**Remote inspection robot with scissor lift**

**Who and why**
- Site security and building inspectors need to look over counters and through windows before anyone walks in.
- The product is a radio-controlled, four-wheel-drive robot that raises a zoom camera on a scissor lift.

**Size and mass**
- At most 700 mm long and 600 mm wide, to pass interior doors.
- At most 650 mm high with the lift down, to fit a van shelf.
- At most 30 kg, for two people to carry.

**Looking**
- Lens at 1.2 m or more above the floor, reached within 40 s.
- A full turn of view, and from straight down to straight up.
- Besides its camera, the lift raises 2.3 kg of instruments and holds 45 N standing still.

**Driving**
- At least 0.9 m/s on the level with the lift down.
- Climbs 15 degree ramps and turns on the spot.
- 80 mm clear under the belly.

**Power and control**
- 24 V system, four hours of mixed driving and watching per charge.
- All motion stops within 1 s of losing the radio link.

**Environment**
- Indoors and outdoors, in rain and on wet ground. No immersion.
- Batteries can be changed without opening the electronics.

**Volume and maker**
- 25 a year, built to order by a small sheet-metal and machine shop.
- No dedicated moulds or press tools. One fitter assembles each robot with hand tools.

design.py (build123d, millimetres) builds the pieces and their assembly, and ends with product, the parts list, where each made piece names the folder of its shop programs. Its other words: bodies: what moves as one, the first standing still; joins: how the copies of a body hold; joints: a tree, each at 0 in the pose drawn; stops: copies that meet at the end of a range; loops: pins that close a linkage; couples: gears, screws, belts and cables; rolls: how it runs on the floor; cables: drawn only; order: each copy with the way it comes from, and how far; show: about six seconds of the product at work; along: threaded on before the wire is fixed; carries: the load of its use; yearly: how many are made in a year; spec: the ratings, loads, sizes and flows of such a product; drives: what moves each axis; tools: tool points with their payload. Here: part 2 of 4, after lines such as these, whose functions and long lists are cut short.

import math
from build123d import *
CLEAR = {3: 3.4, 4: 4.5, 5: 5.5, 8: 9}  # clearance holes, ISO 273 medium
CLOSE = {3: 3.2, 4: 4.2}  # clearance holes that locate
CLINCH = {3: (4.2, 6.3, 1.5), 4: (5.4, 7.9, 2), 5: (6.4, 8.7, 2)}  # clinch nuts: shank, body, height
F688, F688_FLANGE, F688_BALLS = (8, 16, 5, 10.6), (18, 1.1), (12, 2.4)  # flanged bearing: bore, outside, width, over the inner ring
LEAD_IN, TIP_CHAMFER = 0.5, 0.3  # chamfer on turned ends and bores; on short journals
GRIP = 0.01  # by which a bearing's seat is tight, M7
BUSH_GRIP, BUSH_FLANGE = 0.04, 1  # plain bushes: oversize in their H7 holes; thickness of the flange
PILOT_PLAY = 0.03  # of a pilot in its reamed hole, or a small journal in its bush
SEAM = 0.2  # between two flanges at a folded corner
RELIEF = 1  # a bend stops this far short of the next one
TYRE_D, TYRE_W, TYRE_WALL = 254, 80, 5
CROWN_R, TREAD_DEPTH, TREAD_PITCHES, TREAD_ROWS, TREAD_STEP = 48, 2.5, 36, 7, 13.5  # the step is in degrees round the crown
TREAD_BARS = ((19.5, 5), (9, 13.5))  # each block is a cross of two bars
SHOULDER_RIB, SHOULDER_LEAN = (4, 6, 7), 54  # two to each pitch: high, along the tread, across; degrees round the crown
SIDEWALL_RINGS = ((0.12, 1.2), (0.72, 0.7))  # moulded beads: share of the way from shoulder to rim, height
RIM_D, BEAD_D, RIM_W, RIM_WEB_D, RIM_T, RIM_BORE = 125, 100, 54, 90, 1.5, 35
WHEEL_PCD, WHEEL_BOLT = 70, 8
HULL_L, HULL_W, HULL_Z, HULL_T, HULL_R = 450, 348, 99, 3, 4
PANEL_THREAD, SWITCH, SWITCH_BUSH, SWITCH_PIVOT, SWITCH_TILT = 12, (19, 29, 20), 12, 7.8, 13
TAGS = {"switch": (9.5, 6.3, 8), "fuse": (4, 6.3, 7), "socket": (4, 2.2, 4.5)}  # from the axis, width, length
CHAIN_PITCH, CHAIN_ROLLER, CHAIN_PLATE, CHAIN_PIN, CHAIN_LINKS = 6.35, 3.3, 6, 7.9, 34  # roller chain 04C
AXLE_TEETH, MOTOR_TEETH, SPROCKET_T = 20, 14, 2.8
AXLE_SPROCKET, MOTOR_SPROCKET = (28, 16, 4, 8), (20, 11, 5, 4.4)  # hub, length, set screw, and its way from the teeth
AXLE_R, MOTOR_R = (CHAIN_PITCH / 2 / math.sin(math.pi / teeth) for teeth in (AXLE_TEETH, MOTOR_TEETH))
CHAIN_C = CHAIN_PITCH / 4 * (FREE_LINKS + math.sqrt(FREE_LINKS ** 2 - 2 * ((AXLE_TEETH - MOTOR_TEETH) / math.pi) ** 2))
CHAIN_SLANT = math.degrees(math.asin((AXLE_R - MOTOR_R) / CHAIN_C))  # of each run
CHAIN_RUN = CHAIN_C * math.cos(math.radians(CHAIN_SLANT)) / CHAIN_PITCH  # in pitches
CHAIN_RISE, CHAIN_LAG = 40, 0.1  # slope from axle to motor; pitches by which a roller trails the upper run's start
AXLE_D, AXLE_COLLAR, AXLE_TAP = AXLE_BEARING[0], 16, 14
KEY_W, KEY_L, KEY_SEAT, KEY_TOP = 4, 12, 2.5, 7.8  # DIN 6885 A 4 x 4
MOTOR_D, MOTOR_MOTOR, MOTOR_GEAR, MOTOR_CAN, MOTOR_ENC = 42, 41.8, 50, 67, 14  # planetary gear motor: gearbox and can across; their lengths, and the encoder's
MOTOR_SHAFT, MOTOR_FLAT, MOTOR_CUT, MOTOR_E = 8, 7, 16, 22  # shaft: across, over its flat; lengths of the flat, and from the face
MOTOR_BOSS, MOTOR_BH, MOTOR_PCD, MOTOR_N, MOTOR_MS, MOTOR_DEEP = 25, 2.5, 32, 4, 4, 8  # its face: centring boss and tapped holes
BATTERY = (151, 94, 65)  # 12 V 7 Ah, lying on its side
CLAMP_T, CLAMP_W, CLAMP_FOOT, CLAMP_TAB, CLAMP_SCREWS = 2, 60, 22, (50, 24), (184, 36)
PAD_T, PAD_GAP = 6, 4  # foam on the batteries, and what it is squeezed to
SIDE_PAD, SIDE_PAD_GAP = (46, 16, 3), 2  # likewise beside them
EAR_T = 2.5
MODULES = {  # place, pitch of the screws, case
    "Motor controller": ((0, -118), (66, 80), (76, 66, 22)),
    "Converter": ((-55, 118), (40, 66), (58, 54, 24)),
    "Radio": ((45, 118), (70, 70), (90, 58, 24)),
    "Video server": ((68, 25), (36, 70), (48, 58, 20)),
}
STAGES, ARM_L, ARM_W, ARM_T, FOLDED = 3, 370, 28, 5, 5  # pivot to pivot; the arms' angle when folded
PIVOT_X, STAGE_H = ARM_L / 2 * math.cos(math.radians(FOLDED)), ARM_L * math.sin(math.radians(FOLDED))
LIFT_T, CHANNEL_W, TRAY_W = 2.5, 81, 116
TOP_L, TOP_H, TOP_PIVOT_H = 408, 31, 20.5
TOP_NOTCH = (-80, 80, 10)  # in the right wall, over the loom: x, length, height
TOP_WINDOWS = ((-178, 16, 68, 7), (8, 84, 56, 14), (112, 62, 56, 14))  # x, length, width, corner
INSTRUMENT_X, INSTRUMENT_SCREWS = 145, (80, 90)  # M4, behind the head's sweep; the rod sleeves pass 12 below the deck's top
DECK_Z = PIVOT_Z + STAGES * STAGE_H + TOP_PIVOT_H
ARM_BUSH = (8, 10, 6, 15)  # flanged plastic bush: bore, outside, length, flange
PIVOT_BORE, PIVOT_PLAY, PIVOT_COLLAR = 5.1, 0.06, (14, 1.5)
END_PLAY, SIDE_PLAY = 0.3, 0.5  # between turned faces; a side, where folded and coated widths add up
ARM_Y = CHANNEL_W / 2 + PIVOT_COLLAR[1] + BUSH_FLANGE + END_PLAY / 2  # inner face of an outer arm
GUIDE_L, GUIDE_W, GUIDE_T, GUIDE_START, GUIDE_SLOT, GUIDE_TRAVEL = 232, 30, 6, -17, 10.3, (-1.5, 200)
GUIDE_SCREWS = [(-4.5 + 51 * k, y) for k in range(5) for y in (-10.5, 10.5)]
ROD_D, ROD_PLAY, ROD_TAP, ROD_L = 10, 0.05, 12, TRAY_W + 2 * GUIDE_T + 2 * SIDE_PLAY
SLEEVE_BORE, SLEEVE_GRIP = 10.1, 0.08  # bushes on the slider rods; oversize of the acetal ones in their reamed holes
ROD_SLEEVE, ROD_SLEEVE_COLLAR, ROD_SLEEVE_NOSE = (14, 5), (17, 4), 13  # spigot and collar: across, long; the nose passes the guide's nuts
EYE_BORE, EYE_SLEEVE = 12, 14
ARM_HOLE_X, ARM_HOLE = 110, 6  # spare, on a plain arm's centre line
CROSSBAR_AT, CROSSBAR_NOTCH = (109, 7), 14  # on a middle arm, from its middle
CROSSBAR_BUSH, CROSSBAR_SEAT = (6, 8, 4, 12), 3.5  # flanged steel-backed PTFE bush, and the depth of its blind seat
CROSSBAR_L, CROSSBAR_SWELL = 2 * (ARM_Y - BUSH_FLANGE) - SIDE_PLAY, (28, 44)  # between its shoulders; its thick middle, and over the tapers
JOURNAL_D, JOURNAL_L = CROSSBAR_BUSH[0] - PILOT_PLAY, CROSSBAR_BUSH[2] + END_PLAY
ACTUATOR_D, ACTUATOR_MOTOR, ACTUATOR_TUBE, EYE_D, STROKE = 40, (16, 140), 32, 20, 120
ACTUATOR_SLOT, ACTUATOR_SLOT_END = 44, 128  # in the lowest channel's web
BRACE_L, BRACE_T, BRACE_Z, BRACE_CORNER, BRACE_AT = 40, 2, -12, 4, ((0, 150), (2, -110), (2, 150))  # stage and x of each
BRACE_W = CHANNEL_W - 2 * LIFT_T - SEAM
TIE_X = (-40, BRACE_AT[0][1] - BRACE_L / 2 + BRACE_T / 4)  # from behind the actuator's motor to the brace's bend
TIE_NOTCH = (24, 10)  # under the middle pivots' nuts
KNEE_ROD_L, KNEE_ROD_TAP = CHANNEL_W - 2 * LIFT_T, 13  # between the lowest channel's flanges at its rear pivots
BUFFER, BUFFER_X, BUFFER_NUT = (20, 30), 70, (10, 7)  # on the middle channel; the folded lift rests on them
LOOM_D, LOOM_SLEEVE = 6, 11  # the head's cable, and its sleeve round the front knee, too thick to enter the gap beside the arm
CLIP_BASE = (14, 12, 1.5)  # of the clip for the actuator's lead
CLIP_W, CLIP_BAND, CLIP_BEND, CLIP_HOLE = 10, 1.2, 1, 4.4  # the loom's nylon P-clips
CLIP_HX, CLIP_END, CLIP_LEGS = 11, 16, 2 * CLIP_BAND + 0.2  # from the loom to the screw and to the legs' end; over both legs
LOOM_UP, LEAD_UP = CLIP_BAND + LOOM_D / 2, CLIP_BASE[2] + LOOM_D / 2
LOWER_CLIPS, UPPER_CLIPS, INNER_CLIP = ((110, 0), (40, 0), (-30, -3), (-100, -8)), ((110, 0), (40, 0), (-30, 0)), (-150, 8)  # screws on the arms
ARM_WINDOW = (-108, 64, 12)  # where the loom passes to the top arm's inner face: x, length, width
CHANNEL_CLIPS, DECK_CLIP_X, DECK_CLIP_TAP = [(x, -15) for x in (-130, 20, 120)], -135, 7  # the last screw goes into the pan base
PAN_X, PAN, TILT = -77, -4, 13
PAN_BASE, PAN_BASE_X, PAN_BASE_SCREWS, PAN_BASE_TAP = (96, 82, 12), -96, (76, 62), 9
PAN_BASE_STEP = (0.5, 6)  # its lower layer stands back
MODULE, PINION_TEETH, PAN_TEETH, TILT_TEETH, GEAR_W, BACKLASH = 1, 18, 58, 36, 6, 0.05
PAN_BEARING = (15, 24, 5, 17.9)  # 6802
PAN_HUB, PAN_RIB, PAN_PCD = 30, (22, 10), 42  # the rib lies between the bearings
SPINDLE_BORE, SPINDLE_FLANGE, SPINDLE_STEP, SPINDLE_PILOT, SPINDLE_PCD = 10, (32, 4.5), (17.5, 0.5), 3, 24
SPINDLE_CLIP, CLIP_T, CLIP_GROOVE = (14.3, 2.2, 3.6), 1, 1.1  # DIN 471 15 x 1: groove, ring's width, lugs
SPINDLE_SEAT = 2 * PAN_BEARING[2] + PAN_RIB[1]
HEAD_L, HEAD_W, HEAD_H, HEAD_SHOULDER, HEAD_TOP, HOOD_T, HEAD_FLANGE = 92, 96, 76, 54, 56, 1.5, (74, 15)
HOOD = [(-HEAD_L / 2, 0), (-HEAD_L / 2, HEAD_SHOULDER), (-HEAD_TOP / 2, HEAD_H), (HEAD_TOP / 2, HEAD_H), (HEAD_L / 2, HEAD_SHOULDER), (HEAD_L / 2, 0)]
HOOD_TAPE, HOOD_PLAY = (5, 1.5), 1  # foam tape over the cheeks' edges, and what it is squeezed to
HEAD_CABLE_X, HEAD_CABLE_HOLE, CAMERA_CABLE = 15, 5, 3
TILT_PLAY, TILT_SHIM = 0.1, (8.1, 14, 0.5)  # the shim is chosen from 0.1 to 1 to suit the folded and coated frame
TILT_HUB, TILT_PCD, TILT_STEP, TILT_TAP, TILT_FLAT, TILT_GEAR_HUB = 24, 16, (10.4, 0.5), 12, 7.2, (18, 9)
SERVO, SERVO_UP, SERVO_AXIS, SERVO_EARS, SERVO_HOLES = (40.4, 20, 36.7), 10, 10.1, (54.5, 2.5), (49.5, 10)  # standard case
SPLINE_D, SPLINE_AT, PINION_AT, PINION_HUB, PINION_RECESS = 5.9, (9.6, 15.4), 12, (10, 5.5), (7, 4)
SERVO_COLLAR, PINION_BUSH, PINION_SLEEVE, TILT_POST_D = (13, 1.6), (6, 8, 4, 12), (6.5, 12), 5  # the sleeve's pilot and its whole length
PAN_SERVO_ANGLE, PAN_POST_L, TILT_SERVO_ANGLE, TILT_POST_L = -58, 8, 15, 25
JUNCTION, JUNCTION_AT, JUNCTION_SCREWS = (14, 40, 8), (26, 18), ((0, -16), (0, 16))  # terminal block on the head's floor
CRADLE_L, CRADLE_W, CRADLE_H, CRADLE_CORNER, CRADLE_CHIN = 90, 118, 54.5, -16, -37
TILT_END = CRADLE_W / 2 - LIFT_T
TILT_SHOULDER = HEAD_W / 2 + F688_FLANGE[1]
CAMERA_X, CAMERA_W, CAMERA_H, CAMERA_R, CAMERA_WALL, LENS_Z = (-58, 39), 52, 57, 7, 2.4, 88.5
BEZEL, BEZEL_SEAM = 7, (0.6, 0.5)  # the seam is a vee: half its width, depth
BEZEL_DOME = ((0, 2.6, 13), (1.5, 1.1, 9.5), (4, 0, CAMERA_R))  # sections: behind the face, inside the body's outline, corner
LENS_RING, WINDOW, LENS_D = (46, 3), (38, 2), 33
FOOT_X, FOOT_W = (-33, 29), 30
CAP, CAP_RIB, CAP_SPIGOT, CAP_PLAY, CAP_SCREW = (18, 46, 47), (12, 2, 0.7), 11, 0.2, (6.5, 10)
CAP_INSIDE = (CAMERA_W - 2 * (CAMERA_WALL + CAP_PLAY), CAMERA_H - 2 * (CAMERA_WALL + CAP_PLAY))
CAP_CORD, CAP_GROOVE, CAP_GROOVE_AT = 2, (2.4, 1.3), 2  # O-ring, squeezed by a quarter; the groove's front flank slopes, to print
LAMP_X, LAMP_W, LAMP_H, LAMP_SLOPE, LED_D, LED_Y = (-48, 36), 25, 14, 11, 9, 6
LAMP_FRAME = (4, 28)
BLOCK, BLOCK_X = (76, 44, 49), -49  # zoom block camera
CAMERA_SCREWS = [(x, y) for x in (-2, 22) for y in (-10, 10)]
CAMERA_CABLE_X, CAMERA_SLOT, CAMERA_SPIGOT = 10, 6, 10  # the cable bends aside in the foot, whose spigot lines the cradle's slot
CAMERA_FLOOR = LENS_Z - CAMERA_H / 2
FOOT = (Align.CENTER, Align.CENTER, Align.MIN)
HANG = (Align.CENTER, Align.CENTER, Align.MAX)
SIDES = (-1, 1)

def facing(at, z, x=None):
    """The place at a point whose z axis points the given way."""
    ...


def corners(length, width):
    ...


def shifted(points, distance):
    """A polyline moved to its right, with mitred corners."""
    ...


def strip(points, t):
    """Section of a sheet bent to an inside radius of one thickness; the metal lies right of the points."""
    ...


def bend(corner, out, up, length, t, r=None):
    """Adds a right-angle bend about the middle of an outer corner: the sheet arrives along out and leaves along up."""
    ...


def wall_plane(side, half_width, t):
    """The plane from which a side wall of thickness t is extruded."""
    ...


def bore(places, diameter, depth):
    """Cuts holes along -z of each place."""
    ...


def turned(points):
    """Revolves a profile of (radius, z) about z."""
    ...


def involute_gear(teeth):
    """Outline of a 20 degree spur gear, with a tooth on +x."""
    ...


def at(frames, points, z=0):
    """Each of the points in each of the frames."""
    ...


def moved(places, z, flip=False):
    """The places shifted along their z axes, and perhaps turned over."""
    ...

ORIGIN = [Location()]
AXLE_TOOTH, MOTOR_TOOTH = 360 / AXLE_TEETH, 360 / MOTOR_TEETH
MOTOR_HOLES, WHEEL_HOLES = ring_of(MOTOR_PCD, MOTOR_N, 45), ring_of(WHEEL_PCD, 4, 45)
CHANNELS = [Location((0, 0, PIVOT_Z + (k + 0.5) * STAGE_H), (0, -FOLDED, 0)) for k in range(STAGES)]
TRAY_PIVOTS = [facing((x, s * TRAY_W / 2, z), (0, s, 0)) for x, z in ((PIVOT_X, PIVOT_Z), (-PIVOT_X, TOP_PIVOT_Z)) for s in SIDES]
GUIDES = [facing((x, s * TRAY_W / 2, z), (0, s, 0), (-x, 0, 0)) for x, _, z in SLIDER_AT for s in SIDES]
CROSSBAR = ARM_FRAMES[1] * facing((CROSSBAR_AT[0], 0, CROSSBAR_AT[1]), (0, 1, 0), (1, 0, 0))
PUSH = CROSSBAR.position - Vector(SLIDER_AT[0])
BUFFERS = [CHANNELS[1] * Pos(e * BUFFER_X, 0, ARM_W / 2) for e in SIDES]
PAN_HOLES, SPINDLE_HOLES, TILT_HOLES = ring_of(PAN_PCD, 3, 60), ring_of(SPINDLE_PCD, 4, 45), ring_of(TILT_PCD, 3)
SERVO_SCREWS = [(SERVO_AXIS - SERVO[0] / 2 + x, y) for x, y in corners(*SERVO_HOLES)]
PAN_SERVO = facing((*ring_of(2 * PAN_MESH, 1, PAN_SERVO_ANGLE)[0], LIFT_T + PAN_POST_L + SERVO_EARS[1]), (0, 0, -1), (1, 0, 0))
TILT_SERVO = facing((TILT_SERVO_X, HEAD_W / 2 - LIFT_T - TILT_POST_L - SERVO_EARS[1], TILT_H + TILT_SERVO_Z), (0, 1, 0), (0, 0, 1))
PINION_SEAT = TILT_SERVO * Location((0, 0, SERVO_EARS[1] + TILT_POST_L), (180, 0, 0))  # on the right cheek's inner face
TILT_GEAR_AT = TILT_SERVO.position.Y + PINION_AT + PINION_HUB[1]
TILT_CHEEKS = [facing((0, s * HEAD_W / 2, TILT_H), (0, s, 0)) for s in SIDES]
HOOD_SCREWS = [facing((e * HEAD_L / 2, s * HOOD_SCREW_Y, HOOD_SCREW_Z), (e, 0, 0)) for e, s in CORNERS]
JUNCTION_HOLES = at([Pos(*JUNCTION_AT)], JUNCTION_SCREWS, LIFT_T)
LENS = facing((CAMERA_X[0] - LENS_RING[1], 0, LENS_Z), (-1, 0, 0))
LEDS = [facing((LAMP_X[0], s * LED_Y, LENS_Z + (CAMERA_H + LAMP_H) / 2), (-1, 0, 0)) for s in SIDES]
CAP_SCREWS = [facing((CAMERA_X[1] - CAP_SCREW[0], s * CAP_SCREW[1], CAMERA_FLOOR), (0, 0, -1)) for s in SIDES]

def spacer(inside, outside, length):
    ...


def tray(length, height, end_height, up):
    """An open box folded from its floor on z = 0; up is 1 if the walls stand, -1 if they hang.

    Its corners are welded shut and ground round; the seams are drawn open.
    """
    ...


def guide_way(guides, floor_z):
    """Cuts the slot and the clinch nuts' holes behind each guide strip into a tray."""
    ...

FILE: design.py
def make_top_tray():
    with BuildPart() as top:
        add(tray(TOP_L, TOP_H, TOP_H, -1))
        for s in SIDES:  # the walls reach further down behind the guide strips
            with BuildSketch(wall_plane(s, TRAY_W / 2, LIFT_T)):
                with Locations((PIVOT_X - GUIDE_START - GUIDE_L / 2, -TOP_PIVOT_H)):
                    RectangleRounded(GUIDE_L, GUIDE_W, 4)
            extrude(amount=LIFT_T)
        with BuildSketch(wall_plane(1, TRAY_W / 2, LIFT_T)):
            with Locations((TOP_NOTCH[0], -TOP_H)):
                SlotOverall(TOP_NOTCH[1], 2 * TOP_NOTCH[2])
        extrude(amount=LIFT_T, mode=Mode.SUBTRACT)
        with BuildSketch():
            for x, length, width, radius in TOP_WINDOWS:
                with Locations((x, 0)):
                    RectangleRounded(length, width, radius)
        extrude(amount=-LIFT_T, mode=Mode.SUBTRACT)
        guide_way(GUIDES[2:], DECK_Z)
        bore([Pos(0, 0, -DECK_Z) * pivot for pivot in TRAY_PIVOTS[2:]], PIVOT_BORE, LIFT_T)
        bore(at([Pos(PAN_BASE_X, 0)], corners(*PAN_BASE_SCREWS)), CLEAR[3], LIFT_T)
        bore([Pos(PAN_X, 0)], PAN_HUB + 4, LIFT_T)
        bore([Pos(DECK_CLIP_X, 0)], CLEAR[4], LIFT_T)
        bore(at([Pos(INSTRUMENT_X, 0)], corners(*INSTRUMENT_SCREWS)), CLINCH[4][0], LIFT_T)
    return top.part


def channel(holes):
    """An inner arm: a web on top of two round-ended flanges; holes are the front, middle and rear diameters."""
    reach = 2 * LIFT_T
    with BuildPart(mode=Mode.PRIVATE) as arm:
        with Locations((0, 0, ARM_W / 2)):
            Box(ARM_L, CHANNEL_W - 2 * reach, LIFT_T, align=HANG)
        for s in SIDES:
            bend((0, s * CHANNEL_W / 2, ARM_W / 2), (0, s, 0), (0, 0, -1), ARM_L, LIFT_T)
            with BuildSketch(wall_plane(s, CHANNEL_W / 2, LIFT_T)):
                SlotCenterToCenter(ARM_L, ARM_W)
                with Locations((0, ARM_W / 2)):
                    Rectangle(2 * ARM_L, 2 * reach, mode=Mode.SUBTRACT)
                for e, diameter in zip((-1, 0, 1), holes):
                    with Locations((e * ARM_L / 2, 0)):
                        Circle(diameter / 2, mode=Mode.SUBTRACT)
            extrude(amount=LIFT_T)
    return arm.part


def make_lower_channel():
    with BuildPart() as arm:
        add(channel((ROD_SLEEVE[0], PIVOT_BORE, PIVOT_BORE)))
        with BuildSketch(Plane.XY.offset(ARM_W / 2)):
            with Locations((ACTUATOR_SLOT_END - ARM_L / 2, 0)):
                RectangleRounded(ARM_L, ACTUATOR_SLOT, 8)
        extrude(amount=-LIFT_T, mode=Mode.SUBTRACT)
    return arm.part


def make_middle_channel():
    crossbar = (CHANNELS[1].inverse() * CROSSBAR).position
    with BuildPart() as arm:
        add(channel((PIVOT_BORE, PIVOT_BORE, PIVOT_BORE)))
        with BuildSketch(Plane.XZ):  # room for the crossbar when folded
            with Locations((crossbar.X, crossbar.Z - CROSSBAR_NOTCH / 2)):
                SlotCenterToCenter(CROSSBAR_NOTCH, CROSSBAR_NOTCH, rotation=90)
        extrude(amount=CHANNEL_W / 2, both=True, mode=Mode.SUBTRACT)
        bore([CHANNELS[1].inverse() * place for place in BUFFERS], CLEAR[5], LIFT_T)
        bore(at(ORIGIN, CHANNEL_CLIPS, ARM_W / 2), CLINCH[4][0], LIFT_T)
    return arm.part


def make_upper_channel():
    with BuildPart() as arm:
        add(channel((PIVOT_BORE, PIVOT_BORE, ROD_SLEEVE[0])))
    return arm.part


def make_cross_brace():
    """Its floor, on z = 0, spans a channel's flanges and its legs reach the web. The legs' corners clear the bends and drain the box."""
    x, top = BRACE_L / 2, ARM_W / 2 - LIFT_T - SEAM / 2 - BRACE_Z
    with BuildPart() as brace:
        extrude(Plane.XZ * strip([(x, top), (x, 0), (-x, 0), (-x, top)], BRACE_T), BRACE_W / 2, both=True)
        chamfer(brace.edges().filter_by(Axis.X).group_by(Axis.Z)[-1], BRACE_CORNER)
    return brace.part


def make_tie_plate():
    """Stands in for the web that the actuator's slot takes out of the lowest channel."""
    with BuildPart() as plate:
        with BuildSketch():
            with Locations((sum(TIE_X) / 2, 0)):
                Rectangle(TIE_X[1] - TIE_X[0], BRACE_W)
            with GridLocations(0, BRACE_W, 1, 2):
                RectangleRounded(TIE_NOTCH[0], 2 * TIE_NOTCH[1], 5, mode=Mode.SUBTRACT)
        extrude(amount=BRACE_T)
    return plate.part


def flat_arm(holes=(), diameter=0):
    """An outer arm, centred on z = 0, with the seats of its three bushes and further holes."""
    with BuildPart(mode=Mode.PRIVATE) as arm:
        with BuildSketch():
            SlotCenterToCenter(ARM_L, ARM_W)
            with GridLocations(ARM_L / 2, 0, 3, 1):
                Circle(ARM_BUSH[1] / 2, mode=Mode.SUBTRACT)
            for hole in holes:
                with Locations(hole):
                    Circle(diameter / 2, mode=Mode.SUBTRACT)
        extrude(amount=ARM_T / 2, both=True)
    return arm.part


def make_outer_arm():
    with BuildPart() as arm:
        add(flat_arm([(ARM_HOLE_X, 0)], ARM_HOLE))
    return arm.part


def make_drive_arm():
    """A middle arm. Its inner face has a seat for the crossbar's bush toward each end, so that it fits either side."""
    with BuildPart() as arm:
        add(flat_arm())
        bore([Pos(e * CROSSBAR_AT[0], CROSSBAR_AT[1], ARM_T / 2) for e in SIDES], CROSSBAR_BUSH[1], CROSSBAR_SEAT)
        rims = arm.edges(Select.LAST).filter_by(GeomType.CIRCLE).group_by(Axis.Z)[-1]
        chamfer(rims, BUSH_FLANGE)  # clears the bend of the bush's flange
    return arm.part


def make_lower_loom_arm():
    """Tapped for the loom's clips."""
    with BuildPart() as arm:
        add(flat_arm(LOWER_CLIPS, 4))
    return arm.part


def make_upper_loom_arm():
    """Tapped for the loom's clips, with a window that the loom passes without touching."""
    x, length, width = ARM_WINDOW
    with BuildPart() as arm:
        add(flat_arm([*UPPER_CLIPS, INNER_CLIP], 4))
        with BuildSketch():
            with Locations((x, 0)):
                SlotOverall(length, width)
        extrude(amount=ARM_T / 2, both=True, mode=Mode.SUBTRACT)
    return arm.part


def journal(length, shoulder):
    """A sleeve that an outer arm's bush turns on. The pivot's screw clamps it with its collar on the aluminium and its tip on steel."""
    r, c, bore_r, collar = (ARM_BUSH[0] - PIVOT_PLAY) / 2, 0.2, PIVOT_BORE / 2, PIVOT_COLLAR[0] / 2
    with BuildPart() as part:
        turned([(bore_r, 0), (r - c, 0), (r, c), (r, length), (collar, length), (collar, length + shoulder), (bore_r, length + shoulder)])
    return part.part


def make_pivot_sleeve():
    return journal(ARM_BUSH[2] + END_PLAY, PIVOT_COLLAR[1])


def make_tray_sleeve():
    return journal(ARM_BUSH[2] + 2 * SIDE_PLAY, TRAY_W / 2 - LIFT_T - ARM_Y - ARM_T - SIDE_PLAY)


def make_knee_rod():
    """Joins the two pivots that bear the actuator's thrust, and keeps them square where the brace's weld has softened the flanges.
    It is faced to the width of its welded and coated channel."""
    with BuildPart() as rod:
        Cylinder(PIVOT_COLLAR[0] / 2, KNEE_ROD_L)
        chamfer(rod.edges().filter_by(GeomType.CIRCLE), LEAD_IN)
        bore([Pos(0, 0, KNEE_ROD_L / 2), Location((0, 0, -KNEE_ROD_L / 2), (180, 0, 0))], 5, KNEE_ROD_TAP)
    return rod.part


def make_guide():
    with BuildPart() as guide:
        with BuildSketch():
            with Locations((GUIDE_START + GUIDE_L / 2, 0)):
                RectangleRounded(GUIDE_L, GUIDE_W, 4)
            with Locations((sum(GUIDE_TRAVEL) / 2, 0)):
                SlotCenterToCenter(GUIDE_TRAVEL[1] - GUIDE_TRAVEL[0], GUIDE_SLOT, mode=Mode.SUBTRACT)
            with Locations(*GUIDE_SCREWS):
                Circle(CLOSE[3] / 2, mode=Mode.SUBTRACT)
        extrude(amount=GUIDE_T)
    return guide.part


def clip_grooves(heights, diameter):
    """Cuts DIN 471 grooves into a shaft along z."""
    ring = spacer(diameter, 2 * diameter, CLIP_GROOVE)
    add([Pos(0, 0, z - CLIP_GROOVE / 2) * ring for z in heights], mode=Mode.SUBTRACT)


def make_slider_rod():
    with BuildPart() as rod:
        Cylinder((ROD_D - ROD_PLAY) / 2, ROD_L)
        chamfer(rod.edges().filter_by(GeomType.CIRCLE), LEAD_IN)
        bore([Pos(0, 0, ROD_L / 2), Location((0, 0, -ROD_L / 2), (180, 0, 0))], 4, ROD_TAP)
    return rod.part


def make_rod_sleeve():
    """Pressed into a channel's flange up to z = 0. It bears the slider rod, and its nose keeps the channel off the tray's wall."""
    c, bore_r, (spigot, depth), (collar, thick), nose = LEAD_IN, SLEEVE_BORE / 2, ROD_SLEEVE, ROD_SLEEVE_COLLAR, ROD_SLEEVE_NOSE / 2
    r, end = (spigot + SLEEVE_GRIP) / 2, (TRAY_W - CHANNEL_W) / 2 - LIFT_T - SIDE_PLAY
    with BuildPart() as sleeve:
        turned([(bore_r + c, -depth), (r - c, -depth), (r, c - depth), (r, 0), (collar / 2, 0), (collar / 2, thick), (nose, thick), (nose, end),
                (bore_r + c, end), (bore_r, end - c), (bore_r, c - depth)])
    return sleeve.part


def make_eye_sleeve():
    """Set in the actuator's lower eye with retaining compound, up to z = 0; it centres the actuator in the lowest channel."""
    c, bore_r, r, depth = LEAD_IN, SLEEVE_BORE / 2, (EYE_BORE - ROD_PLAY) / 2, EYE_D / 2 - 0.5
    end = (CHANNEL_W - EYE_D - SIDE_PLAY) / 2 - ROD_SLEEVE[1]
    with BuildPart() as sleeve:
        turned([(bore_r, -depth), (r - 0.3, -depth), (r, 0.3 - depth), (r, 0), (EYE_SLEEVE / 2, 0), (EYE_SLEEVE / 2, end), (bore_r + c, end), (bore_r, end - c)])
    return sleeve.part


def make_crossbar():
    """The actuator pushes on its thick middle, which has no groove or step. Its journals run in the middle arms' bushes, whose flanges
    its shoulders lie between; it comes out when one arm is unscrewed."""
    c, r, thick, tip, shoulder = TIP_CHAMFER, ROD_D / 2 - 0.1, (EYE_BORE - ROD_PLAY) / 2, JOURNAL_D / 2, CROSSBAR_L / 2
    end = shoulder + JOURNAL_L
    half = [(thick, CROSSBAR_SWELL[0] / 2), (r, CROSSBAR_SWELL[1] / 2), (r, shoulder), (tip, shoulder), (tip, end - c), (tip - c, end), (0, end)]
    with BuildPart() as bar:
        turned([(x, -z) for x, z in half[::-1]] + half)
    return bar.part


# ---------------------------------------------------------------- pan and tilt


def make_pan_base():
    (length, width, height), (back, layer) = PAN_BASE, PAN_BASE_STEP
    with BuildPart() as base:
        with BuildSketch():
            RectangleRounded(length - 2 * back, width - 2 * back, 3 - back)
        extrude(amount=layer)
        with BuildSketch(Plane.XY.offset(layer)):
            RectangleRounded(length, width, 3)
        extrude(amount=height - layer)
        axis = [Pos(PAN_X - PAN_BASE_X, 0, height)]
        bore(axis, PAN_HUB, height)
        chamfer(base.edges().group_by(Axis.Z)[-1], LEAD_IN)
        bore(at(axis, PAN_HOLES), 3, height)
        bore(moved(at(ORIGIN, corners(*PAN_BASE_SCREWS)), 0, flip=True), 3, PAN_BASE_TAP)
        bore(moved([Pos(DECK_CLIP_X - PAN_BASE_X, 0)], 0, flip=True), 4, DECK_CLIP_TAP)
    return base.part


def make_pan_gear():
    """Stands still on the base and takes a bearing of the spindle from each side; z = 0 is its top."""
    c, seat, hub, low, rib, width = LEAD_IN, (PAN_BEARING[1] - GRIP) / 2, PAN_HUB / 2 - 0.05, -SPINDLE_SEAT, PAN_RIB[0] / 2, PAN_BEARING[2]
    with BuildPart() as gear:
        extrude(involute_gear(PAN_TEETH), GEAR_W, dir=(0, 0, -1))
        bore(ORIGIN, 2 * (seat + 2 * c), GEAR_W)
        turned([(seat + c, 0), (hub, 0), (hub, low + c), (hub - c, low), (seat + c, low), (seat, low + c), (seat, low + width),
                (rib, low + width), (rib, -width), (seat, -width), (seat, -c)])
        bore(at(ORIGIN, PAN_HOLES), CLEAR[3], GEAR_W)
    return gear.part


def make_spindle():
    """Hollow for the loom; z = 0 rests on the upper bearing."""
    c, r, (step, rise), (flange, thick) = LEAD_IN, PAN_BEARING[0] / 2, SPINDLE_STEP, SPINDLE_FLANGE
    low, top, pilot = -SPINDLE_SEAT - CLIP_GROOVE - 2, rise + thick + SPINDLE_PILOT, r - PILOT_PLAY / 2
    with BuildPart() as spindle:
        turned([(SPINDLE_BORE / 2, low), (r - c, low), (r, low + c), (r, 0), (step / 2, 0), (step / 2, rise), (flange / 2, rise), (flange / 2, rise + thick),
                (pilot, rise + thick), (pilot, top - c), (pilot - c, top), (SPINDLE_BORE / 2, top)])
        clip_grooves([-SPINDLE_SEAT - CLIP_GROOVE / 2], SPINDLE_CLIP[0])
        bore(at(ORIGIN, SPINDLE_HOLES, rise + thick), 3, thick)
    return spindle.part


def make_head_frame():
    """Floor and two cheeks, with a flange at front and rear for the hood."""
    reach, half = 2 * LIFT_T, HEAD_L / 2 - HOOD_T
    cheek = shifted(HOOD, HOOD_T + HOOD_PLAY)
    with BuildPart() as frame:
        with BuildSketch():
            Rectangle(2 * (half - reach), HEAD_W - 2 * reach)
            with Locations(*corners(2 * (half - reach), HEAD_W - 2 * reach)):
                Circle(1.5 * RELIEF, mode=Mode.SUBTRACT)
            Circle(PAN_BEARING[0] / 2, mode=Mode.SUBTRACT)
            with Locations((PAN_SERVO.position.X, PAN_SERVO.position.Y)):
                Circle(SERVO_COLLAR[0] / 2, mode=Mode.SUBTRACT)
        extrude(amount=LIFT_T)
        for s in SIDES:
            bend((0, s * HEAD_W / 2, 0), (0, s, 0), (0, 0, 1), 2 * (half - reach) - 3 * RELIEF, LIFT_T)
            with BuildSketch(wall_plane(s, HEAD_W / 2, LIFT_T)) as wall:
                Polygon((cheek[0][0], reach), *cheek[1:-1], (cheek[-1][0], reach), align=None)
                fillet(wall.vertices().filter_by_position(Axis.Y, 2 * reach, HEAD_H), HOOD_T)
            extrude(amount=LIFT_T)
            bend((s * half, 0, 0), (s, 0, 0), (0, 0, 1), HEAD_FLANGE[0], LIFT_T)
            with Locations((s * (half - LIFT_T / 2), 0, reach)):
                Box(LIFT_T, HEAD_FLANGE[0], HEAD_FLANGE[1] - reach, align=FOOT)
        bore(TILT_CHEEKS, F688[1] - GRIP, LIFT_T)
        bore([PINION_SEAT], PINION_BUSH[1], LIFT_T)
        bore(at(ORIGIN, SPINDLE_HOLES, LIFT_T), CLEAR[3], LIFT_T)
        for servo, post in ((PAN_SERVO, PAN_POST_L), (TILT_SERVO, TILT_POST_L)):
            bore(at([servo], SERVO_SCREWS, SERVO_EARS[1] + post + LIFT_T), CLEAR[3], LIFT_T)
        bore(moved(HOOD_SCREWS, -HOOD_T) + JUNCTION_HOLES, CLINCH[3][0], LIFT_T)
    return frame.part


def make_hood():
    with BuildPart() as hood:
        extrude(Plane.XZ * strip(HOOD, HOOD_T), HEAD_W / 2, both=True)
        bore(HOOD_SCREWS, CLEAR[3], HOOD_T)
        bore([Pos(HEAD_CABLE_X, 0, HEAD_H)], HEAD_CABLE_HOLE, HOOD_T)
    return hood.part


def make_hood_seal():
    """Foam tape inside the hood's edge."""
    (width, thick), line = HOOD_TAPE, [(x, max(z, 2 * LIFT_T)) for x, z in HOOD]
    with BuildPart() as tape:
        with BuildSketch(Plane.XZ) as section:
            Polygon(*shifted(line, HOOD_T), *shifted(line, HOOD_T + thick)[::-1], align=None)
            fillet(section.vertices().filter_by_position(Axis.Y, HEAD_FLANGE[1], HEAD_H), HOOD_T)
        extrude(amount=width / 2, both=True)
    return tape.part


def make_tilt_shaft():
    """Its flange carries the cradle's right cheek; z = 0 is the head's middle."""
    c, r, (step, rise) = LEAD_IN, F688[0] / 2, TILT_STEP
    with BuildPart() as shaft:
        turned([(0, -TILT_END), (r - c, -TILT_END), (r, c - TILT_END), (r, TILT_SHOULDER), (step / 2, TILT_SHOULDER), (step / 2, TILT_SHOULDER + rise),
                (TILT_HUB / 2, TILT_SHOULDER + rise), (TILT_HUB / 2, TILT_END - c), (TILT_HUB / 2 - c, TILT_END), (0, TILT_END)])
        with Locations((TILT_FLAT, 0, TILT_GEAR_AT - TILT_GEAR_HUB[1] / 2)):
            Box(2 * r, 2 * r, 8, mode=Mode.SUBTRACT)  # flat for the gear's set screw
        bore([Location((0, 0, -TILT_END), (180, 0, 0))], 5, TILT_TAP)
        bore(at(ORIGIN, TILT_HOLES, TILT_END), 3, TILT_END - TILT_SHOULDER - rise)
    return shaft.part


def make_tilt_spacer():
    return spacer(F688[0] + 0.1, TILT_STEP[0], TILT_END - TILT_SHOULDER - TILT_SHIM[2] - TILT_PLAY)


def make_pinion_sleeve():
    """The tilt pinion's outer journal. Its pilot, up to z = 0, is clamped into the pinion's recess by the servo's screw."""
    (step, length), c = PINION_SLEEVE, TIP_CHAMFER
    bore_r, r, pilot = CLOSE[3] / 2, (PINION_BUSH[0] - PILOT_PLAY) / 2, (PINION_RECESS[0] - PILOT_PLAY) / 2
    with BuildPart() as sleeve:
        turned([(bore_r, -length), (r - c, -length), (r, c - length), (r, -step), (pilot, -step), (pilot, 0), (bore_r, 0)])
    return sleeve.part


def make_tilt_gear():
    with BuildPart() as gear:
        extrude(involute_gear(TILT_TEETH), GEAR_W, dir=(0, 0, 1))
        Cylinder(TILT_GEAR_HUB[0] / 2, TILT_GEAR_HUB[1], align=HANG)
        Hole(F688[0] / 2)
        chamfer([edge for edge in gear.edges().filter_by(GeomType.CIRCLE) if math.isclose(edge.radius, F688[0] / 2)], LEAD_IN)
        bore([facing((TILT_GEAR_HUB[0] / 2, 0, -TILT_GEAR_HUB[1] / 2), (1, 0, 0))], 4, TILT_GEAR_HUB[0] / 2)
    return gear.part

def cable_slot(width, z):
    """Outline of the camera cable's way, which leads to the left."""
    with BuildSketch(Plane.XY.offset(z), mode=Mode.PRIVATE) as slot:
        with Locations((CAMERA_CABLE_X, -CAMERA_SLOT / 2)):
            SlotCenterToCenter(CAMERA_SLOT, width, rotation=90)
    return slot.sketch


def make_cradle():
    """The yoke that tilts; its origin is on the tilt axis."""
    reach, x = 2 * LIFT_T, CRADLE_L / 2
    with BuildPart() as cradle:
        with Locations((0, 0, CRADLE_H)):
            Box(CRADLE_L, CRADLE_W - 2 * reach, LIFT_T, align=HANG)
        for s in SIDES:
            bend((0, s * CRADLE_W / 2, CRADLE_H), (0, s, 0), (0, 0, -1), CRADLE_L, LIFT_T)
            with BuildSketch(wall_plane(s, CRADLE_W / 2, LIFT_T)):
                with BuildLine():
                    Polyline((x, CRADLE_CORNER), (x, CRADLE_H - reach), (-x, CRADLE_H - reach), (-x, CRADLE_CORNER))
                    ThreePointArc((-x, CRADLE_CORNER), (0, CRADLE_CHIN), (x, CRADLE_CORNER))
                make_face()
            extrude(amount=LIFT_T)
        bore([facing((0, -CRADLE_W / 2, 0), (0, -1, 0))], PIVOT_BORE, LIFT_T)
        bore(at([facing((0, CRADLE_W / 2, 0), (0, 1, 0), (1, 0, 0))], TILT_HOLES), CLOSE[3], LIFT_T)
        bore(at(ORIGIN, CAMERA_SCREWS, CRADLE_H), CLEAR[3], LIFT_T)
        extrude(cable_slot(CAMERA_SPIGOT + 2 * SIDE_PLAY, CRADLE_H), -LIFT_T, mode=Mode.SUBTRACT)
    return cradle.part


def across(x):
    """The plane across the camera at x, centred on the lens; it extrudes rearward."""
    return Plane(origin=(x, 0, LENS_Z), x_dir=(0, 1, 0), z_dir=(1, 0, 0))


def make_camera_shell():
    """Body, domed bezel, lens ring, foot and lamp bar in one print; it is open at the rear."""
    front, rear, top = *CAMERA_X, LENS_Z + CAMERA_H / 2
    seam, (flank, deep) = front + BEZEL, BEZEL_SEAM
    with BuildPart() as shell:
        for behind, inside, corner in BEZEL_DOME:
            with BuildSketch(across(front + behind)):
                RectangleRounded(CAMERA_W - 2 * inside, CAMERA_H - 2 * inside, corner)
        loft()
        for first, last in ((front + behind, seam - flank), (seam + flank, rear)):
            with BuildSketch(across(first)):
                RectangleRounded(CAMERA_W, CAMERA_H, CAMERA_R)
            extrude(amount=last - first)
        for along, inside in ((-flank, 0), (0, deep), (flank, 0)):
            with BuildSketch(across(seam + along)):
                RectangleRounded(CAMERA_W - 2 * inside, CAMERA_H - 2 * inside, CAMERA_R - inside)
        loft(ruled=True)
        with BuildSketch(Plane.XZ):
            Polygon((LAMP_X[0], top), (LAMP_X[1], top), (LAMP_X[1] - LAMP_SLOPE, top + LAMP_H), (LAMP_X[0], top + LAMP_H), align=None)
        extrude(amount=LAMP_W / 2, both=True)
        fillet(shell.edges().filter_by(Axis.X).group_by(Axis.Z)[-1], 3)
        with BuildSketch(across(LAMP_X[0])):
            with Locations((0, (CAMERA_H + LAMP_H) / 2 - 1)):
                RectangleRounded(LAMP_FRAME[1], LAMP_H + 2, 2)
        extrude(amount=LAMP_FRAME[0])
        with Locations((sum(FOOT_X) / 2, 0, CRADLE_H)):
            Box(FOOT_X[1] - FOOT_X[0], FOOT_W, CAMERA_FLOOR - CRADLE_H, align=FOOT)
        extrude(cable_slot(CAMERA_SPIGOT, CRADLE_H), -LIFT_T - 0.5)
        with Locations(LENS):
            Cone(LENS_RING[0] / 2, LENS_RING[0] / 2 - 1, LENS_RING[1], align=HANG)
        with BuildSketch(across(front + BEZEL - 2)):
            RectangleRounded(CAMERA_W - 2 * CAMERA_WALL, CAMERA_H - 2 * CAMERA_WALL, CAMERA_R - CAMERA_WALL)
        extrude(amount=rear - front, mode=Mode.SUBTRACT)
        chamfer(shell.faces().sort_by(Axis.X)[-1].inner_wires()[0].edges(), LEAD_IN)
        bore([LENS], WINDOW[0] + 0.4, LENS_RING[1] + 1)
        bore([LENS], LENS_D + 1, LENS_RING[1] + BEZEL)
        bore(LEDS, LED_D + 0.2, 8)
        with Locations((LAMP_X[0] + 8, 0, top - CAMERA_WALL)):  # way for the lamps' leads
            Box(10, 2 * LED_Y + 4, CAMERA_WALL + LAMP_H / 2 + 2, align=(Align.MIN, Align.CENTER, Align.MIN), mode=Mode.SUBTRACT)
        floor = CAMERA_FLOOR + CAMERA_WALL
        bore(at(ORIGIN, CAMERA_SCREWS, floor), CLEAR[3], floor - CRADLE_H)
        extrude(cable_slot(CAMERA_SLOT, floor), -floor, mode=Mode.SUBTRACT)
        bore(CAP_SCREWS, CLOSE[3], CAMERA_WALL)
    return shell.part


def round_spigot(depth):
    """The section of the cap's spigot, less a depth all round."""
    with BuildSketch(mode=Mode.PRIVATE) as section:
        RectangleRounded(*(size - 2 * depth for size in CAP_INSIDE), CAMERA_R - CAMERA_WALL - depth)
    return section.sketch


def make_camera_cap():
    rear, (length, width, height), wall = CAMERA_X[1], CAP, CAMERA_WALL
    (rib_at, rib_w, rib_h), (groove, deep) = CAP_RIB, CAP_GROOVE
    with BuildPart() as cap:
        with BuildSketch(across(rear + 3)):
            RectangleRounded(CAMERA_W, CAMERA_H, CAMERA_R)
        with BuildSketch(across(rear + 8)):
            RectangleRounded(width, height, CAMERA_R - 2)
        loft()
        with BuildSketch(across(rear)):
            RectangleRounded(CAMERA_W, CAMERA_H, CAMERA_R)
        extrude(amount=3)
        with BuildSketch(across(rear)):
            RectangleRounded(width, height, CAMERA_R - 2)
        extrude(amount=length)
        chamfer(cap.edges().group_by(Axis.X)[-1], 1)
        for along, rise in ((-rib_w / 2, 0), (0, rib_h), (rib_w / 2, 0)):
            with BuildSketch(across(rear + rib_at + along)):
                RectangleRounded(width + 2 * rise, height + 2 * rise, CAMERA_R - 2 + rise)
        loft(ruled=True)
        start, end = CAP_GROOVE_AT - groove / 2, CAP_GROOVE_AT + groove / 2
        for first, last, depth in ((0, start, 0), (start, end, deep), (end + deep, CAP_SPIGOT, 0)):
            extrude(across(rear - first) * round_spigot(depth), first - last)
        loft([across(rear - end) * round_spigot(deep), across(rear - end - deep) * round_spigot(0)])
        with BuildSketch(across(rear - CAP_SPIGOT)):  # room for the plugs; the floor stays thick for the screws
            with Locations((0, 2)):
                RectangleRounded(width - 2 * wall, height - 2 * wall - 4, 3)
        extrude(amount=CAP_SPIGOT + length - wall, mode=Mode.SUBTRACT)
        bore(moved(CAP_SCREWS, -wall), 2.3, 10)
    return cap.part


def make_cap_seal():
    loop = across(CAMERA_X[1] - CAP_GROOVE_AT) * round_spigot(CAP_GROOVE[1] - CAP_CORD / 2).wire()
    with BuildPart() as ring:
        with BuildSketch(Plane(origin=loop @ 0, z_dir=loop % 0)):
            Circle(CAP_CORD / 2)
        sweep(path=loop)
    return ring.part


def make_cable_seal():
    """Sealer round the cable where it passes the camera's floor."""
    with BuildPart() as seal:
        extrude(cable_slot(CAMERA_SLOT - 0.05, CAMERA_FLOOR), CAMERA_WALL)
        bore([Pos(CAMERA_CABLE_X, 0, CAMERA_FLOOR + CAMERA_WALL)], CAMERA_CABLE, CAMERA_WALL)
    return seal.part


# ---------------------------------------------------------------- bought: wheels and drive


RIM_SEAT = [(RIM_WEB_D / 2 + RIM_T, 0), (BEAD_D / 2 - 1, 5), (BEAD_D / 2, RIM_W / 2 - 8), (BEAD_D / 2 + 4, RIM_W / 2 - 3), (RIM_D / 2 - 3, RIM_W / 2 - 1), (RIM_D / 2, RIM_W / 2 + 1)]
VALVE_Z = 12


def make_tyre():
    bed, half = TYRE_D / 2 - TREAD_DEPTH - 0.4, TYRE_W / 2
    crown = CROWN_R - TREAD_DEPTH
    centre = bed - crown
    edge = math.radians((TREAD_ROWS + 0.6) / 2 * TREAD_STEP)
    shoulder, flange, bead = (centre + crown * math.cos(edge), crown * math.sin(edge)), RIM_SEAT[-1], RIM_SEAT[2:]
    with BuildPart() as tyre:
        with BuildSketch(Plane.XZ):
            with BuildLine():
                ThreePointArc((shoulder[0], -shoulder[1]), (bed, 0), shoulder)
                sidewalls = []
                for s in SIDES:
                    rib = (shoulder[0] - 5, s * (half - 1.5))
                    Polyline((shoulder[0], s * shoulder[1]), (shoulder[0] - 1.5, s * (half - 2)), rib, (rib[0] - 1, rib[1] - s * 0.6))
                    sidewalls.append(ThreePointArc((rib[0] - 1, rib[1] - s * 0.6), (centre + 10, s * half), (flange[0], s * flange[1])))
                    Polyline(*[(r, s * z) for r, z in bead])
                    Line((bead[0][0], s * bead[0][1]), (bead[0][0], s * (bead[0][1] - 2)))
                    Line((bead[0][0], s * (bead[0][1] - 2)), (flange[0], s * (flange[1] - TYRE_WALL - 1)))
                    ThreePointArc((flange[0], s * (flange[1] - TYRE_WALL - 1)), (centre + 10, s * (half - TYRE_WALL)), (shoulder[0] - 3, s * (shoulder[1] - 4)))
                ThreePointArc((shoulder[0] - 3, 4 - shoulder[1]), (bed - TYRE_WALL, 0), (shoulder[0] - 3, shoulder[1] - 4))
            make_face()
            for way, height in SIDEWALL_RINGS:
                with Locations(*[wall @ way for wall in sidewalls]):
                    Circle(height)
        revolve(axis=Axis.Z)
        with BuildPart(mode=Mode.PRIVATE) as block:
            for length, width in TREAD_BARS:
                Box(2 * TREAD_DEPTH, length, width)
        places = []
        for row in range(TREAD_ROWS):
            lean = (row - TREAD_ROWS // 2) * TREAD_STEP
            section = Location((centre, 0, 0), (0, -lean, 0)) * Pos(crown, 0, 0)
            places += [Rot(0, 0, (k + row % 2 / 2 + 0.25) * 360 / TREAD_PITCHES) * section for k in range(TREAD_PITCHES)]
        lug = Box(*SHOULDER_RIB, mode=Mode.PRIVATE).solid()
        ribs = [Rot(0, 0, (k + 0.5) * 180 / TREAD_PITCHES) * Location((centre, 0, 0), (0, s * SHOULDER_LEAN, 0)) * Pos(crown, 0, 0)
                for s in SIDES for k in range(2 * TREAD_PITCHES)]
        add([block.part.solid().moved(place) for place in places] + [lug.moved(place) for place in ribs], clean=False)
    return tyre.part


def make_inner_tube():
    with BuildPart() as tube:
        major, minor = (TYRE_D / 2 + BEAD_D / 2) / 2 - 3, TYRE_W / 2 - TYRE_WALL - 2.5
        Torus(major, minor)
        with BuildLine(mode=Mode.PRIVATE) as stem:
            FilletPolyline((major - minor + 4, 0, VALVE_Z), (RIM_WEB_D / 2 - 7, 0, VALVE_Z), (RIM_WEB_D / 2 - 8, 0, RIM_W / 2 + 2), radius=6)
        with BuildSketch(Plane(origin=stem.line @ 0, z_dir=stem.line % 0)):
            Circle(3)
        sweep(path=stem.line)
        with Locations(facing(stem.line @ 1, stem.line % 1)):
            Cylinder(4.2, 12)  # valve cap
        Torus(major, minor - 1, mode=Mode.SUBTRACT)
    return tube.part


def make_rim_half():
    seat = [(RIM_BORE / 2, 0), *RIM_SEAT]
    with BuildPart() as rim:
        turned(seat + shifted(seat, -RIM_T)[::-1])
        bore(at(ORIGIN, WHEEL_HOLES, RIM_T), CLEAR[WHEEL_BOLT], RIM_T)
        bore([facing((BEAD_D / 2 + 2, 0, VALVE_Z), (1, 0, 0))], 8, 7)
    return rim.part


def make_motor_gearbox():
    with BuildPart() as box:
        with Locations((0, 0, -MOTOR_GEAR / 2)):
            Cylinder(MOTOR_D / 2, MOTOR_GEAR)
        chamfer(box.edges(), 0.4)
        with BuildSketch(Plane.XY.offset(-MOTOR_DEEP - 1), Plane.XY.offset(2 - MOTOR_GEAR)):
            Circle(MOTOR_D / 2)
            Circle(MOTOR_D / 2 - 0.4, mode=Mode.SUBTRACT)
        extrude(amount=0.5, mode=Mode.SUBTRACT)  # joints of front cover, ring gear and motor flange
        with Locations((0, 0, MOTOR_BH / 2)):
            Cylinder(MOTOR_BOSS / 2, MOTOR_BH)
        with PolarLocations(MOTOR_PCD / 2, MOTOR_N, 45):
            Cylinder(MOTOR_MS / 2, 2 * MOTOR_DEEP, mode=Mode.SUBTRACT)
        Cylinder(MOTOR_SHAFT / 2 + 0.1, 2 * MOTOR_DEEP, mode=Mode.SUBTRACT)
    return box.part


def make_motor_motor():
    end = -MOTOR_GEAR - MOTOR_CAN
    with BuildPart() as motor:
        with Locations((0, 0, end + MOTOR_CAN / 2)):
            Cylinder(MOTOR_MOTOR / 2, MOTOR_CAN)
        fillet(motor.edges().group_by(Axis.Z)[0], MOTOR_MOTOR * 0.03)
        with Locations((0, 0, end + MOTOR_CAN * 0.45)):
            Cylinder(MOTOR_MOTOR / 2 + 0.08, MOTOR_CAN * 0.6)  # flux ring rolled round the can
        if MOTOR_ENC:
            with Locations((0, 0, end - MOTOR_ENC / 2)):
                Cylinder(MOTOR_MOTOR * 0.45, MOTOR_ENC)  # encoder under its cap
            with Locations((0, -MOTOR_MOTOR * 0.2, end - MOTOR_ENC - 2)):
                Box(15, 5, 5)  # six-way plug
            with Locations((0, -MOTOR_MOTOR * 0.2, end - MOTOR_ENC - 3)):
                Box(13, 3.6, 4, mode=Mode.SUBTRACT)
        else:
            with Locations((0, 0, end - 1)):
                Cylinder(MOTOR_MOTOR * 0.16, 2)  # rear bearing
            with Locations((MOTOR_MOTOR * 0.33, 0, end - 2.5), (-MOTOR_MOTOR * 0.33, 0, end - 2.5)):
                Box(0.5, MOTOR_MOTOR * 0.09, 7)  # terminals
    return motor.part


def make_motor_shaft():
    with BuildPart() as shaft:
        with Locations((0, 0, (MOTOR_E - MOTOR_DEEP) / 2)):
            Cylinder(MOTOR_SHAFT / 2, MOTOR_E + MOTOR_DEEP)
        chamfer(shaft.edges().group_by(Axis.Z)[-1], 0.4)
        with Locations((MOTOR_FLAT, 0, MOTOR_E - MOTOR_CUT / 2)):
            Box(MOTOR_SHAFT, MOTOR_SHAFT, MOTOR_CUT, mode=Mode.SUBTRACT)  # the flat
    return shaft.part


def sprocket(teeth, radius, size, diameter, keyed):
    """04C sprocket, bought bored; the teeth are centred on z = 0, the hub points to -z, a gap to +x."""
    seat, (hub, length, screw, screw_at) = CHAIN_ROLLER / 2 + 0.08, size
    with BuildPart() as part:
        with BuildSketch(Plane.XY.offset(-SPROCKET_T / 2)):
            Circle(radius + 1.4)
            with PolarLocations(radius, teeth):
                Circle(seat, mode=Mode.SUBTRACT)
                Polygon((-0.75, -0.9 * seat), (2.5, -1.85 * seat), (2.5, 1.85 * seat), (-0.75, 0.9 * seat), align=None, mode=Mode.SUBTRACT)
        extrude(amount=SPROCKET_T)
        with Locations((0, 0, SPROCKET_T / 2)):
            Cylinder(hub / 2, length, align=HANG)
        Hole(diameter / 2, 2 * length)
        if keyed:
            Box(KEY_TOP, KEY_W, 2 * length, align=(Align.MIN, Align.CENTER, Align.CENTER), mode=Mode.SUBTRACT)
        bore([facing((hub / 2, 0, -screw_at), (1, 0, 0))], screw, hub / 2)
    return part.part


def make_axle_sprocket():
    return sprocket(AXLE_TEETH, AXLE_R, AXLE_SPROCKET, AXLE_D, True)


def make_motor_sprocket():
    return sprocket(MOTOR_TEETH, MOTOR_R, MOTOR_SPROCKET, MOTOR_SHAFT, False)


def make_chain():
    """The loop round both sprockets, the axle's at the origin."""
    wrap = (180 - 2 * CHAIN_SLANT) / MOTOR_TOOTH
    half = CHAIN_RUN + wrap / 2

    def roller(s):
        """The place of a roller s pitches along the chain from the upper run's start."""
        if s > half:  # the lower half mirrors the upper
            upper = roller(2 * half - s)
            return Vector(upper.X, -upper.Y)
        if s < 0:
            return Vector(0, AXLE_R).rotate(Axis.Z, -CHAIN_SLANT - s * AXLE_TOOTH)
        if s < CHAIN_RUN:
            return Vector(s * CHAIN_PITCH, AXLE_R).rotate(Axis.Z, -CHAIN_SLANT)
        return Vector(CHAIN_C, 0) + Vector(0, MOTOR_R).rotate(Axis.Z, (CHAIN_RUN - s) * MOTOR_TOOTH - CHAIN_SLANT)

    pins = [roller(k - CHAIN_LAG) for k in range(CHAIN_LINKS)]
    links = [Location((a + b) / 2, (0, 0, math.degrees(math.atan2(b.Y - a.Y, b.X - a.X)))) for a, b in zip(pins, pins[1:] + pins[:1])]
    with BuildPart() as chain:
        for first, inside in ((0, 1.55), (1, 2.5)):  # inner links, outer links
            with BuildSketch(Plane.XY.offset(inside), Plane.XY.offset(-inside - 0.8)):
                with Locations(*links[first::2]):
                    SlotCenterToCenter(CHAIN_PITCH, CHAIN_PLATE)
            extrude(amount=0.8)
        with Locations(*pins):
            Cylinder(CHAIN_ROLLER / 2, CHAIN_PIN)
    return chain.part


def make_key():
    with BuildPart() as key:
        with BuildSketch(Plane.YZ):
            SlotOverall(KEY_L, KEY_W, rotation=90)
        extrude(amount=KEY_W)
    return key.part


def make_inner_ring(size):
    return spacer(size[0], size[3], size[2])


def make_outer_ring(size):
    return spacer(size[3] + 0.1, size[1], size[2])


def ball_row(play=0):
    """The balls of a flanged bearing as one ring."""
    return Solid.make_torus(F688_BALLS[0] / 2, F688_BALLS[1] / 2 + play, Plane.XY.offset(F688[2] / 2))


def make_flanged_inner_ring():
    with BuildPart() as ring:
        add(make_inner_ring(F688))
        add(ball_row())
    return ring.part


def make_flanged_outer_ring():
    with BuildPart() as ring:
        add(make_outer_ring(F688))
        add(spacer(F688[1] - 1, *F688_FLANGE))
        add(ball_row(0.05), mode=Mode.SUBTRACT)
    return ring.part


# ---------------------------------------------------------------- bought: lift and head


def make_flanged_bush(size):
    """The flange stands on z = 0."""
    inside, outside, length, flange = size
    with BuildPart() as bush:
        Cylinder((outside + BUSH_GRIP) / 2, length - BUSH_FLANGE, align=HANG)
        chamfer(bush.edges().group_by(Axis.Z)[0], 0.3)
        Cylinder(flange / 2, BUSH_FLANGE, align=FOOT)
        Hole(inside / 2)
    return bush.part


def make_buffer_plate():
    with BuildPart() as plate:
        Cylinder(BUFFER[0] / 2, 2, align=FOOT)
        Cylinder(BUFFER_NUT[0] / 2, BUFFER_NUT[1] + 1, align=FOOT)
        bore(moved(ORIGIN, 0, flip=True), 5, BUFFER_NUT[1])
    return plate.part


def make_buffer_rubber():
    with BuildPart() as rubber:
        Cylinder(BUFFER[0] / 2, BUFFER[1], align=FOOT)
        fillet(rubber.edges().group_by(Axis.Z)[-1], 1.5)
        Cylinder(BUFFER[0] / 2, 2, align=FOOT, mode=Mode.SUBTRACT)
        Cylinder(BUFFER_NUT[0] / 2, BUFFER_NUT[1] + 1, align=FOOT, mode=Mode.SUBTRACT)
    return rubber.part


def make_cable_clip():
    """The cable snaps in from above, and runs along x."""
    with BuildPart() as clip:
        with BuildSketch(Plane.YZ):
            with Locations((0, LEAD_UP)):
                Circle(LOOM_D / 2 + 1.1)
                Circle(LOOM_D / 2, mode=Mode.SUBTRACT)
                Rectangle(0.7 * LOOM_D, LOOM_D, align=(Align.CENTER, Align.MIN), mode=Mode.SUBTRACT)
        extrude(amount=3, both=True)
        Box(*CLIP_BASE[:2], CLIP_BASE[2] - 0.2, align=FOOT)
    return clip.part


def make_loom_clip():
    """A P-clip; the loom runs along y, and the screw is at +x."""
    r, b = LOOM_D / 2 + CLIP_BAND / 2, CLIP_BEND + CLIP_BAND / 2  # to the middle of the band: the loop, the upper leg's bend
    zl, zu = r + CLIP_BAND / 2, CLIP_LEGS - CLIP_BAND / 2
    fall = math.asin((zl - zu - b) / (r + b))
    xb = (r + b) * math.cos(fall)
    deg = math.degrees(fall)
    with BuildPart() as band:
        with BuildLine(Plane.XZ) as path:
            Line((CLIP_END, CLIP_BAND / 2), (0, CLIP_BAND / 2))
            CenterArc((0, zl), r, -90, -270 - deg)
            CenterArc((xb, zu + b), b, 180 - deg, 90 + deg)
            Line((xb, zu), (CLIP_END, zu))
        with BuildSketch(Plane(origin=(CLIP_END, 0, CLIP_BAND / 2), x_dir=(0, 1, 0), z_dir=(-1, 0, 0))):
            Rectangle(CLIP_W, CLIP_BAND)
        sweep(path=path.line)
        with Locations((CLIP_HX, 0)):
            Cylinder(CLIP_HOLE / 2, 10, mode=Mode.SUBTRACT)
        fillet(band.edges().filter_by(Axis.Z).group_by(Axis.X)[-1], 0.4 * CLIP_W)  # the legs' rounded ends
    return band.part


def make_actuator_case():
    """In-line linear actuator; the rear eye is on the origin, its pin along x."""
    start, end = ACTUATOR_MOTOR
    top, r, tube = PUSH.length - EYE_D + 2, ACTUATOR_D / 2, ACTUATOR_TUBE / 2
    with BuildPart() as case:
        turned([(0, start), (r - 1.5, start), (r, start + 1.5), (r, end - 4), (tube, end), (tube, top - 1), (tube - 1, top),
                (EYE_D / 2 + 0.1, top), (EYE_D / 2 + 0.1, end), (0, end)])
        Box(EYE_D, EYE_D, start, align=FOOT)
        Cylinder(EYE_D / 2, EYE_D, rotation=(0, 90, 0))
        Cylinder(EYE_BORE / 2, EYE_D, rotation=(0, 90, 0), mode=Mode.SUBTRACT)
    return case.part


def make_actuator_rod():
    with BuildPart() as rod:
        with Locations((0, 0, PUSH.length + EYE_D / 2)):
            Cylinder(EYE_D / 2, PUSH.length + EYE_D / 2 - ACTUATOR_MOTOR[1], align=HANG)
        chamfer(rod.edges().group_by(Axis.Z)[-1], 2)
        with Locations((0, 0, PUSH.length)):
            Cylinder(EYE_BORE / 2, 2 * EYE_D, rotation=(0, 90, 0), mode=Mode.SUBTRACT)
    return rod.part


def make_servo_case():
    """The ears' back lies on z = 0, the output points to +z; the holes are those of its eyelets."""
    middle = SERVO_AXIS - SERVO[0] / 2
    with BuildPart() as case:
        with Locations((middle, 0, SERVO_UP)):
            Box(*SERVO, align=HANG)
        fillet(case.edges().filter_by(Axis.Z), 1)
        with BuildSketch():
            with Locations((middle, 0)):
                RectangleRounded(SERVO_EARS[0], SERVO[1], 1.6)
            with Locations(*SERVO_SCREWS):
                Circle(CLEAR[3] / 2, mode=Mode.SUBTRACT)
        extrude(amount=SERVO_EARS[1])
        with Locations((0, 0, SERVO_UP)):
            Cylinder((SERVO_COLLAR[0] - PILOT_PLAY) / 2, SERVO_COLLAR[1], align=FOOT)
        bore([Pos(0, 0, SPLINE_AT[0] + 2)], SPLINE_D + 0.2, 2)
    return case.part


def make_servo_output():
    with BuildPart() as output:
        with Locations((0, 0, SPLINE_AT[0])):
            Cylinder(SPLINE_D / 2, SPLINE_AT[1] - SPLINE_AT[0], align=FOOT)
        bore([Pos(0, 0, SPLINE_AT[1])], 3, 5)
    return output.part


def make_pinion():
    """Servo pinion with a 25-tooth spline socket."""
    teeth = PINION_AT + PINION_HUB[1]
    with BuildPart() as pinion:
        extrude(Pos(0, 0, teeth) * involute_gear(PINION_TEETH), GEAR_W, dir=(0, 0, 1))
        with Locations((0, 0, PINION_AT)):
            Cylinder(PINION_HUB[0] / 2, PINION_HUB[1], align=FOOT)
        bore([Pos(0, 0, SPLINE_AT[1])], SPLINE_D, SPLINE_AT[1] - PINION_AT)
        with Locations((0, 0, teeth + GEAR_W)):
            CounterBoreHole(CLOSE[3] / 2, PINION_RECESS[0] / 2, PINION_RECESS[1])
    return pinion.part


def make_junction():
    with BuildPart() as block:
        Box(*JUNCTION, align=FOOT)
        bore(at(ORIGIN, JUNCTION_SCREWS, JUNCTION[2]), CLEAR[3], JUNCTION[2])
    return block.part


def make_block_camera():
    length, width, height = BLOCK
    floor = CAMERA_FLOOR + CAMERA_WALL
    with BuildPart() as block:
        with Locations((BLOCK_X + length / 2, 0, floor)):
            Box(*BLOCK, align=FOOT)
        chamfer(block.edges().filter_by(Axis.X), 3)
        with BuildSketch(across(BLOCK_X)):
            Circle(LENS_D / 2)
        extrude(amount=CAMERA_X[0] + 2 - BLOCK_X)
        bore([facing((CAMERA_X[0] + 2, 0, LENS_Z), (-1, 0, 0))], LENS_D - 8, 2)
        with Locations((CAMERA_CABLE_X - 5, 0, floor)):  # recess with its plug
            Box(length, 10, 12, align=(Align.MIN, Align.CENTER, Align.MIN), mode=Mode.SUBTRACT)
        bore(moved(at(ORIGIN, CAMERA_SCREWS), floor, flip=True), 3, 6)
    return block.part


def make_window():
    with BuildPart() as window:
        Cylinder(WINDOW[0] / 2, WINDOW[1], align=FOOT)
    return window.part


def make_led():
    with BuildPart() as led:
        with Locations((0, 0, -8)):
            Cylinder(LED_D / 2, 12, align=FOOT)
        fillet(led.edges().group_by(Axis.Z)[-1], 4)
    return led.part


# ---------------------------------------------------------------- bought: electrics


def make_battery():
    """The terminals point to +y."""
    with BuildPart() as battery:
        Box(*BATTERY, align=FOOT)
        fillet(battery.edges().filter_by(Axis.Y), 2)
        with Locations(*[(BATTERY[0] / 2 - 15, BATTERY[1] / 2 + 3, BATTERY[2] / 2 + s * 20) for s in SIDES]):
            Box(6.3, 6, 0.8)
    return battery.part


def make_battery_pad():
    with BuildPart() as pad:
        Box(BATTERY[0] - 10, CLAMP_W, PAD_T, align=HANG)
    return pad.part


def make_side_pad():
    with BuildPart() as pad:
        Box(*SIDE_PAD, align=FOOT)
    return pad.part


def module(name, fins=0):
    """A boxed module on a base plate, with a terminal strip at each end in x."""
    _, pitch, (length, width, height) = MODULES[name]
    with BuildPart() as part:
        with BuildSketch():
            RectangleRounded(max(length, pitch[0] + 8), pitch[1] + 8, 3)
            with Locations(*corners(*pitch)):
                Circle(CLEAR[3] / 2, mode=Mode.SUBTRACT)
        extrude(amount=EAR_T)
        Box(length, width, height, align=FOOT)
        if fins:
            with Locations((0, 0, height)):
                with GridLocations(0, width / (fins + 1), 1, fins):
                    Box(length, width / (fins + 1) - 2, height / 3, align=HANG, mode=Mode.SUBTRACT)
        with Locations(*[(e * (length / 2 + 2), 0, EAR_T) for e in SIDES]):
            Box(4, width - 16, 10, align=FOOT)
    return part.part


def panel_part(name, flange, length):
    """A threaded neck that goes in from outside, with two tags; z = 0 is the wall's outer face."""
    off, width, reach = TAGS[name]
    with BuildPart(mode=Mode.PRIVATE) as part:
        Cylinder(flange[0] / 2, flange[1], align=FOOT)
        Cylinder(PANEL_THREAD / 2, length, align=HANG)
        with Locations(*[(s * off, 0, -length) for s in SIDES]):
            Box(0.8, width, reach, align=HANG)
    return part.part


def make_switch_body():
    off, width, reach = TAGS["switch"]
    with BuildPart() as body:
        with Locations((0, 0, -HULL_T)):
            Box(*SWITCH, align=HANG)
            Cylinder(PANEL_THREAD / 2, SWITCH_BUSH, align=FOOT)
        with Locations(*[(0, s * off, -HULL_T - SWITCH[2]) for s in SIDES]):
            Box(width, 0.8, reach, align=HANG)
        with Locations((0, 0, SWITCH_PIVOT - HULL_T)):
            Sphere(4.05, mode=Mode.SUBTRACT)
            Cone(2, 4.5, SWITCH_BUSH - SWITCH_PIVOT, align=FOOT, mode=Mode.SUBTRACT)
    return body.part


def make_switch_lever():
    with BuildPart() as lever:
        Sphere(4)
        Cone(1.5, 3, 21.7, align=FOOT)
        fillet(lever.edges().group_by(Axis.Z)[-1], 2)
    return lever.part
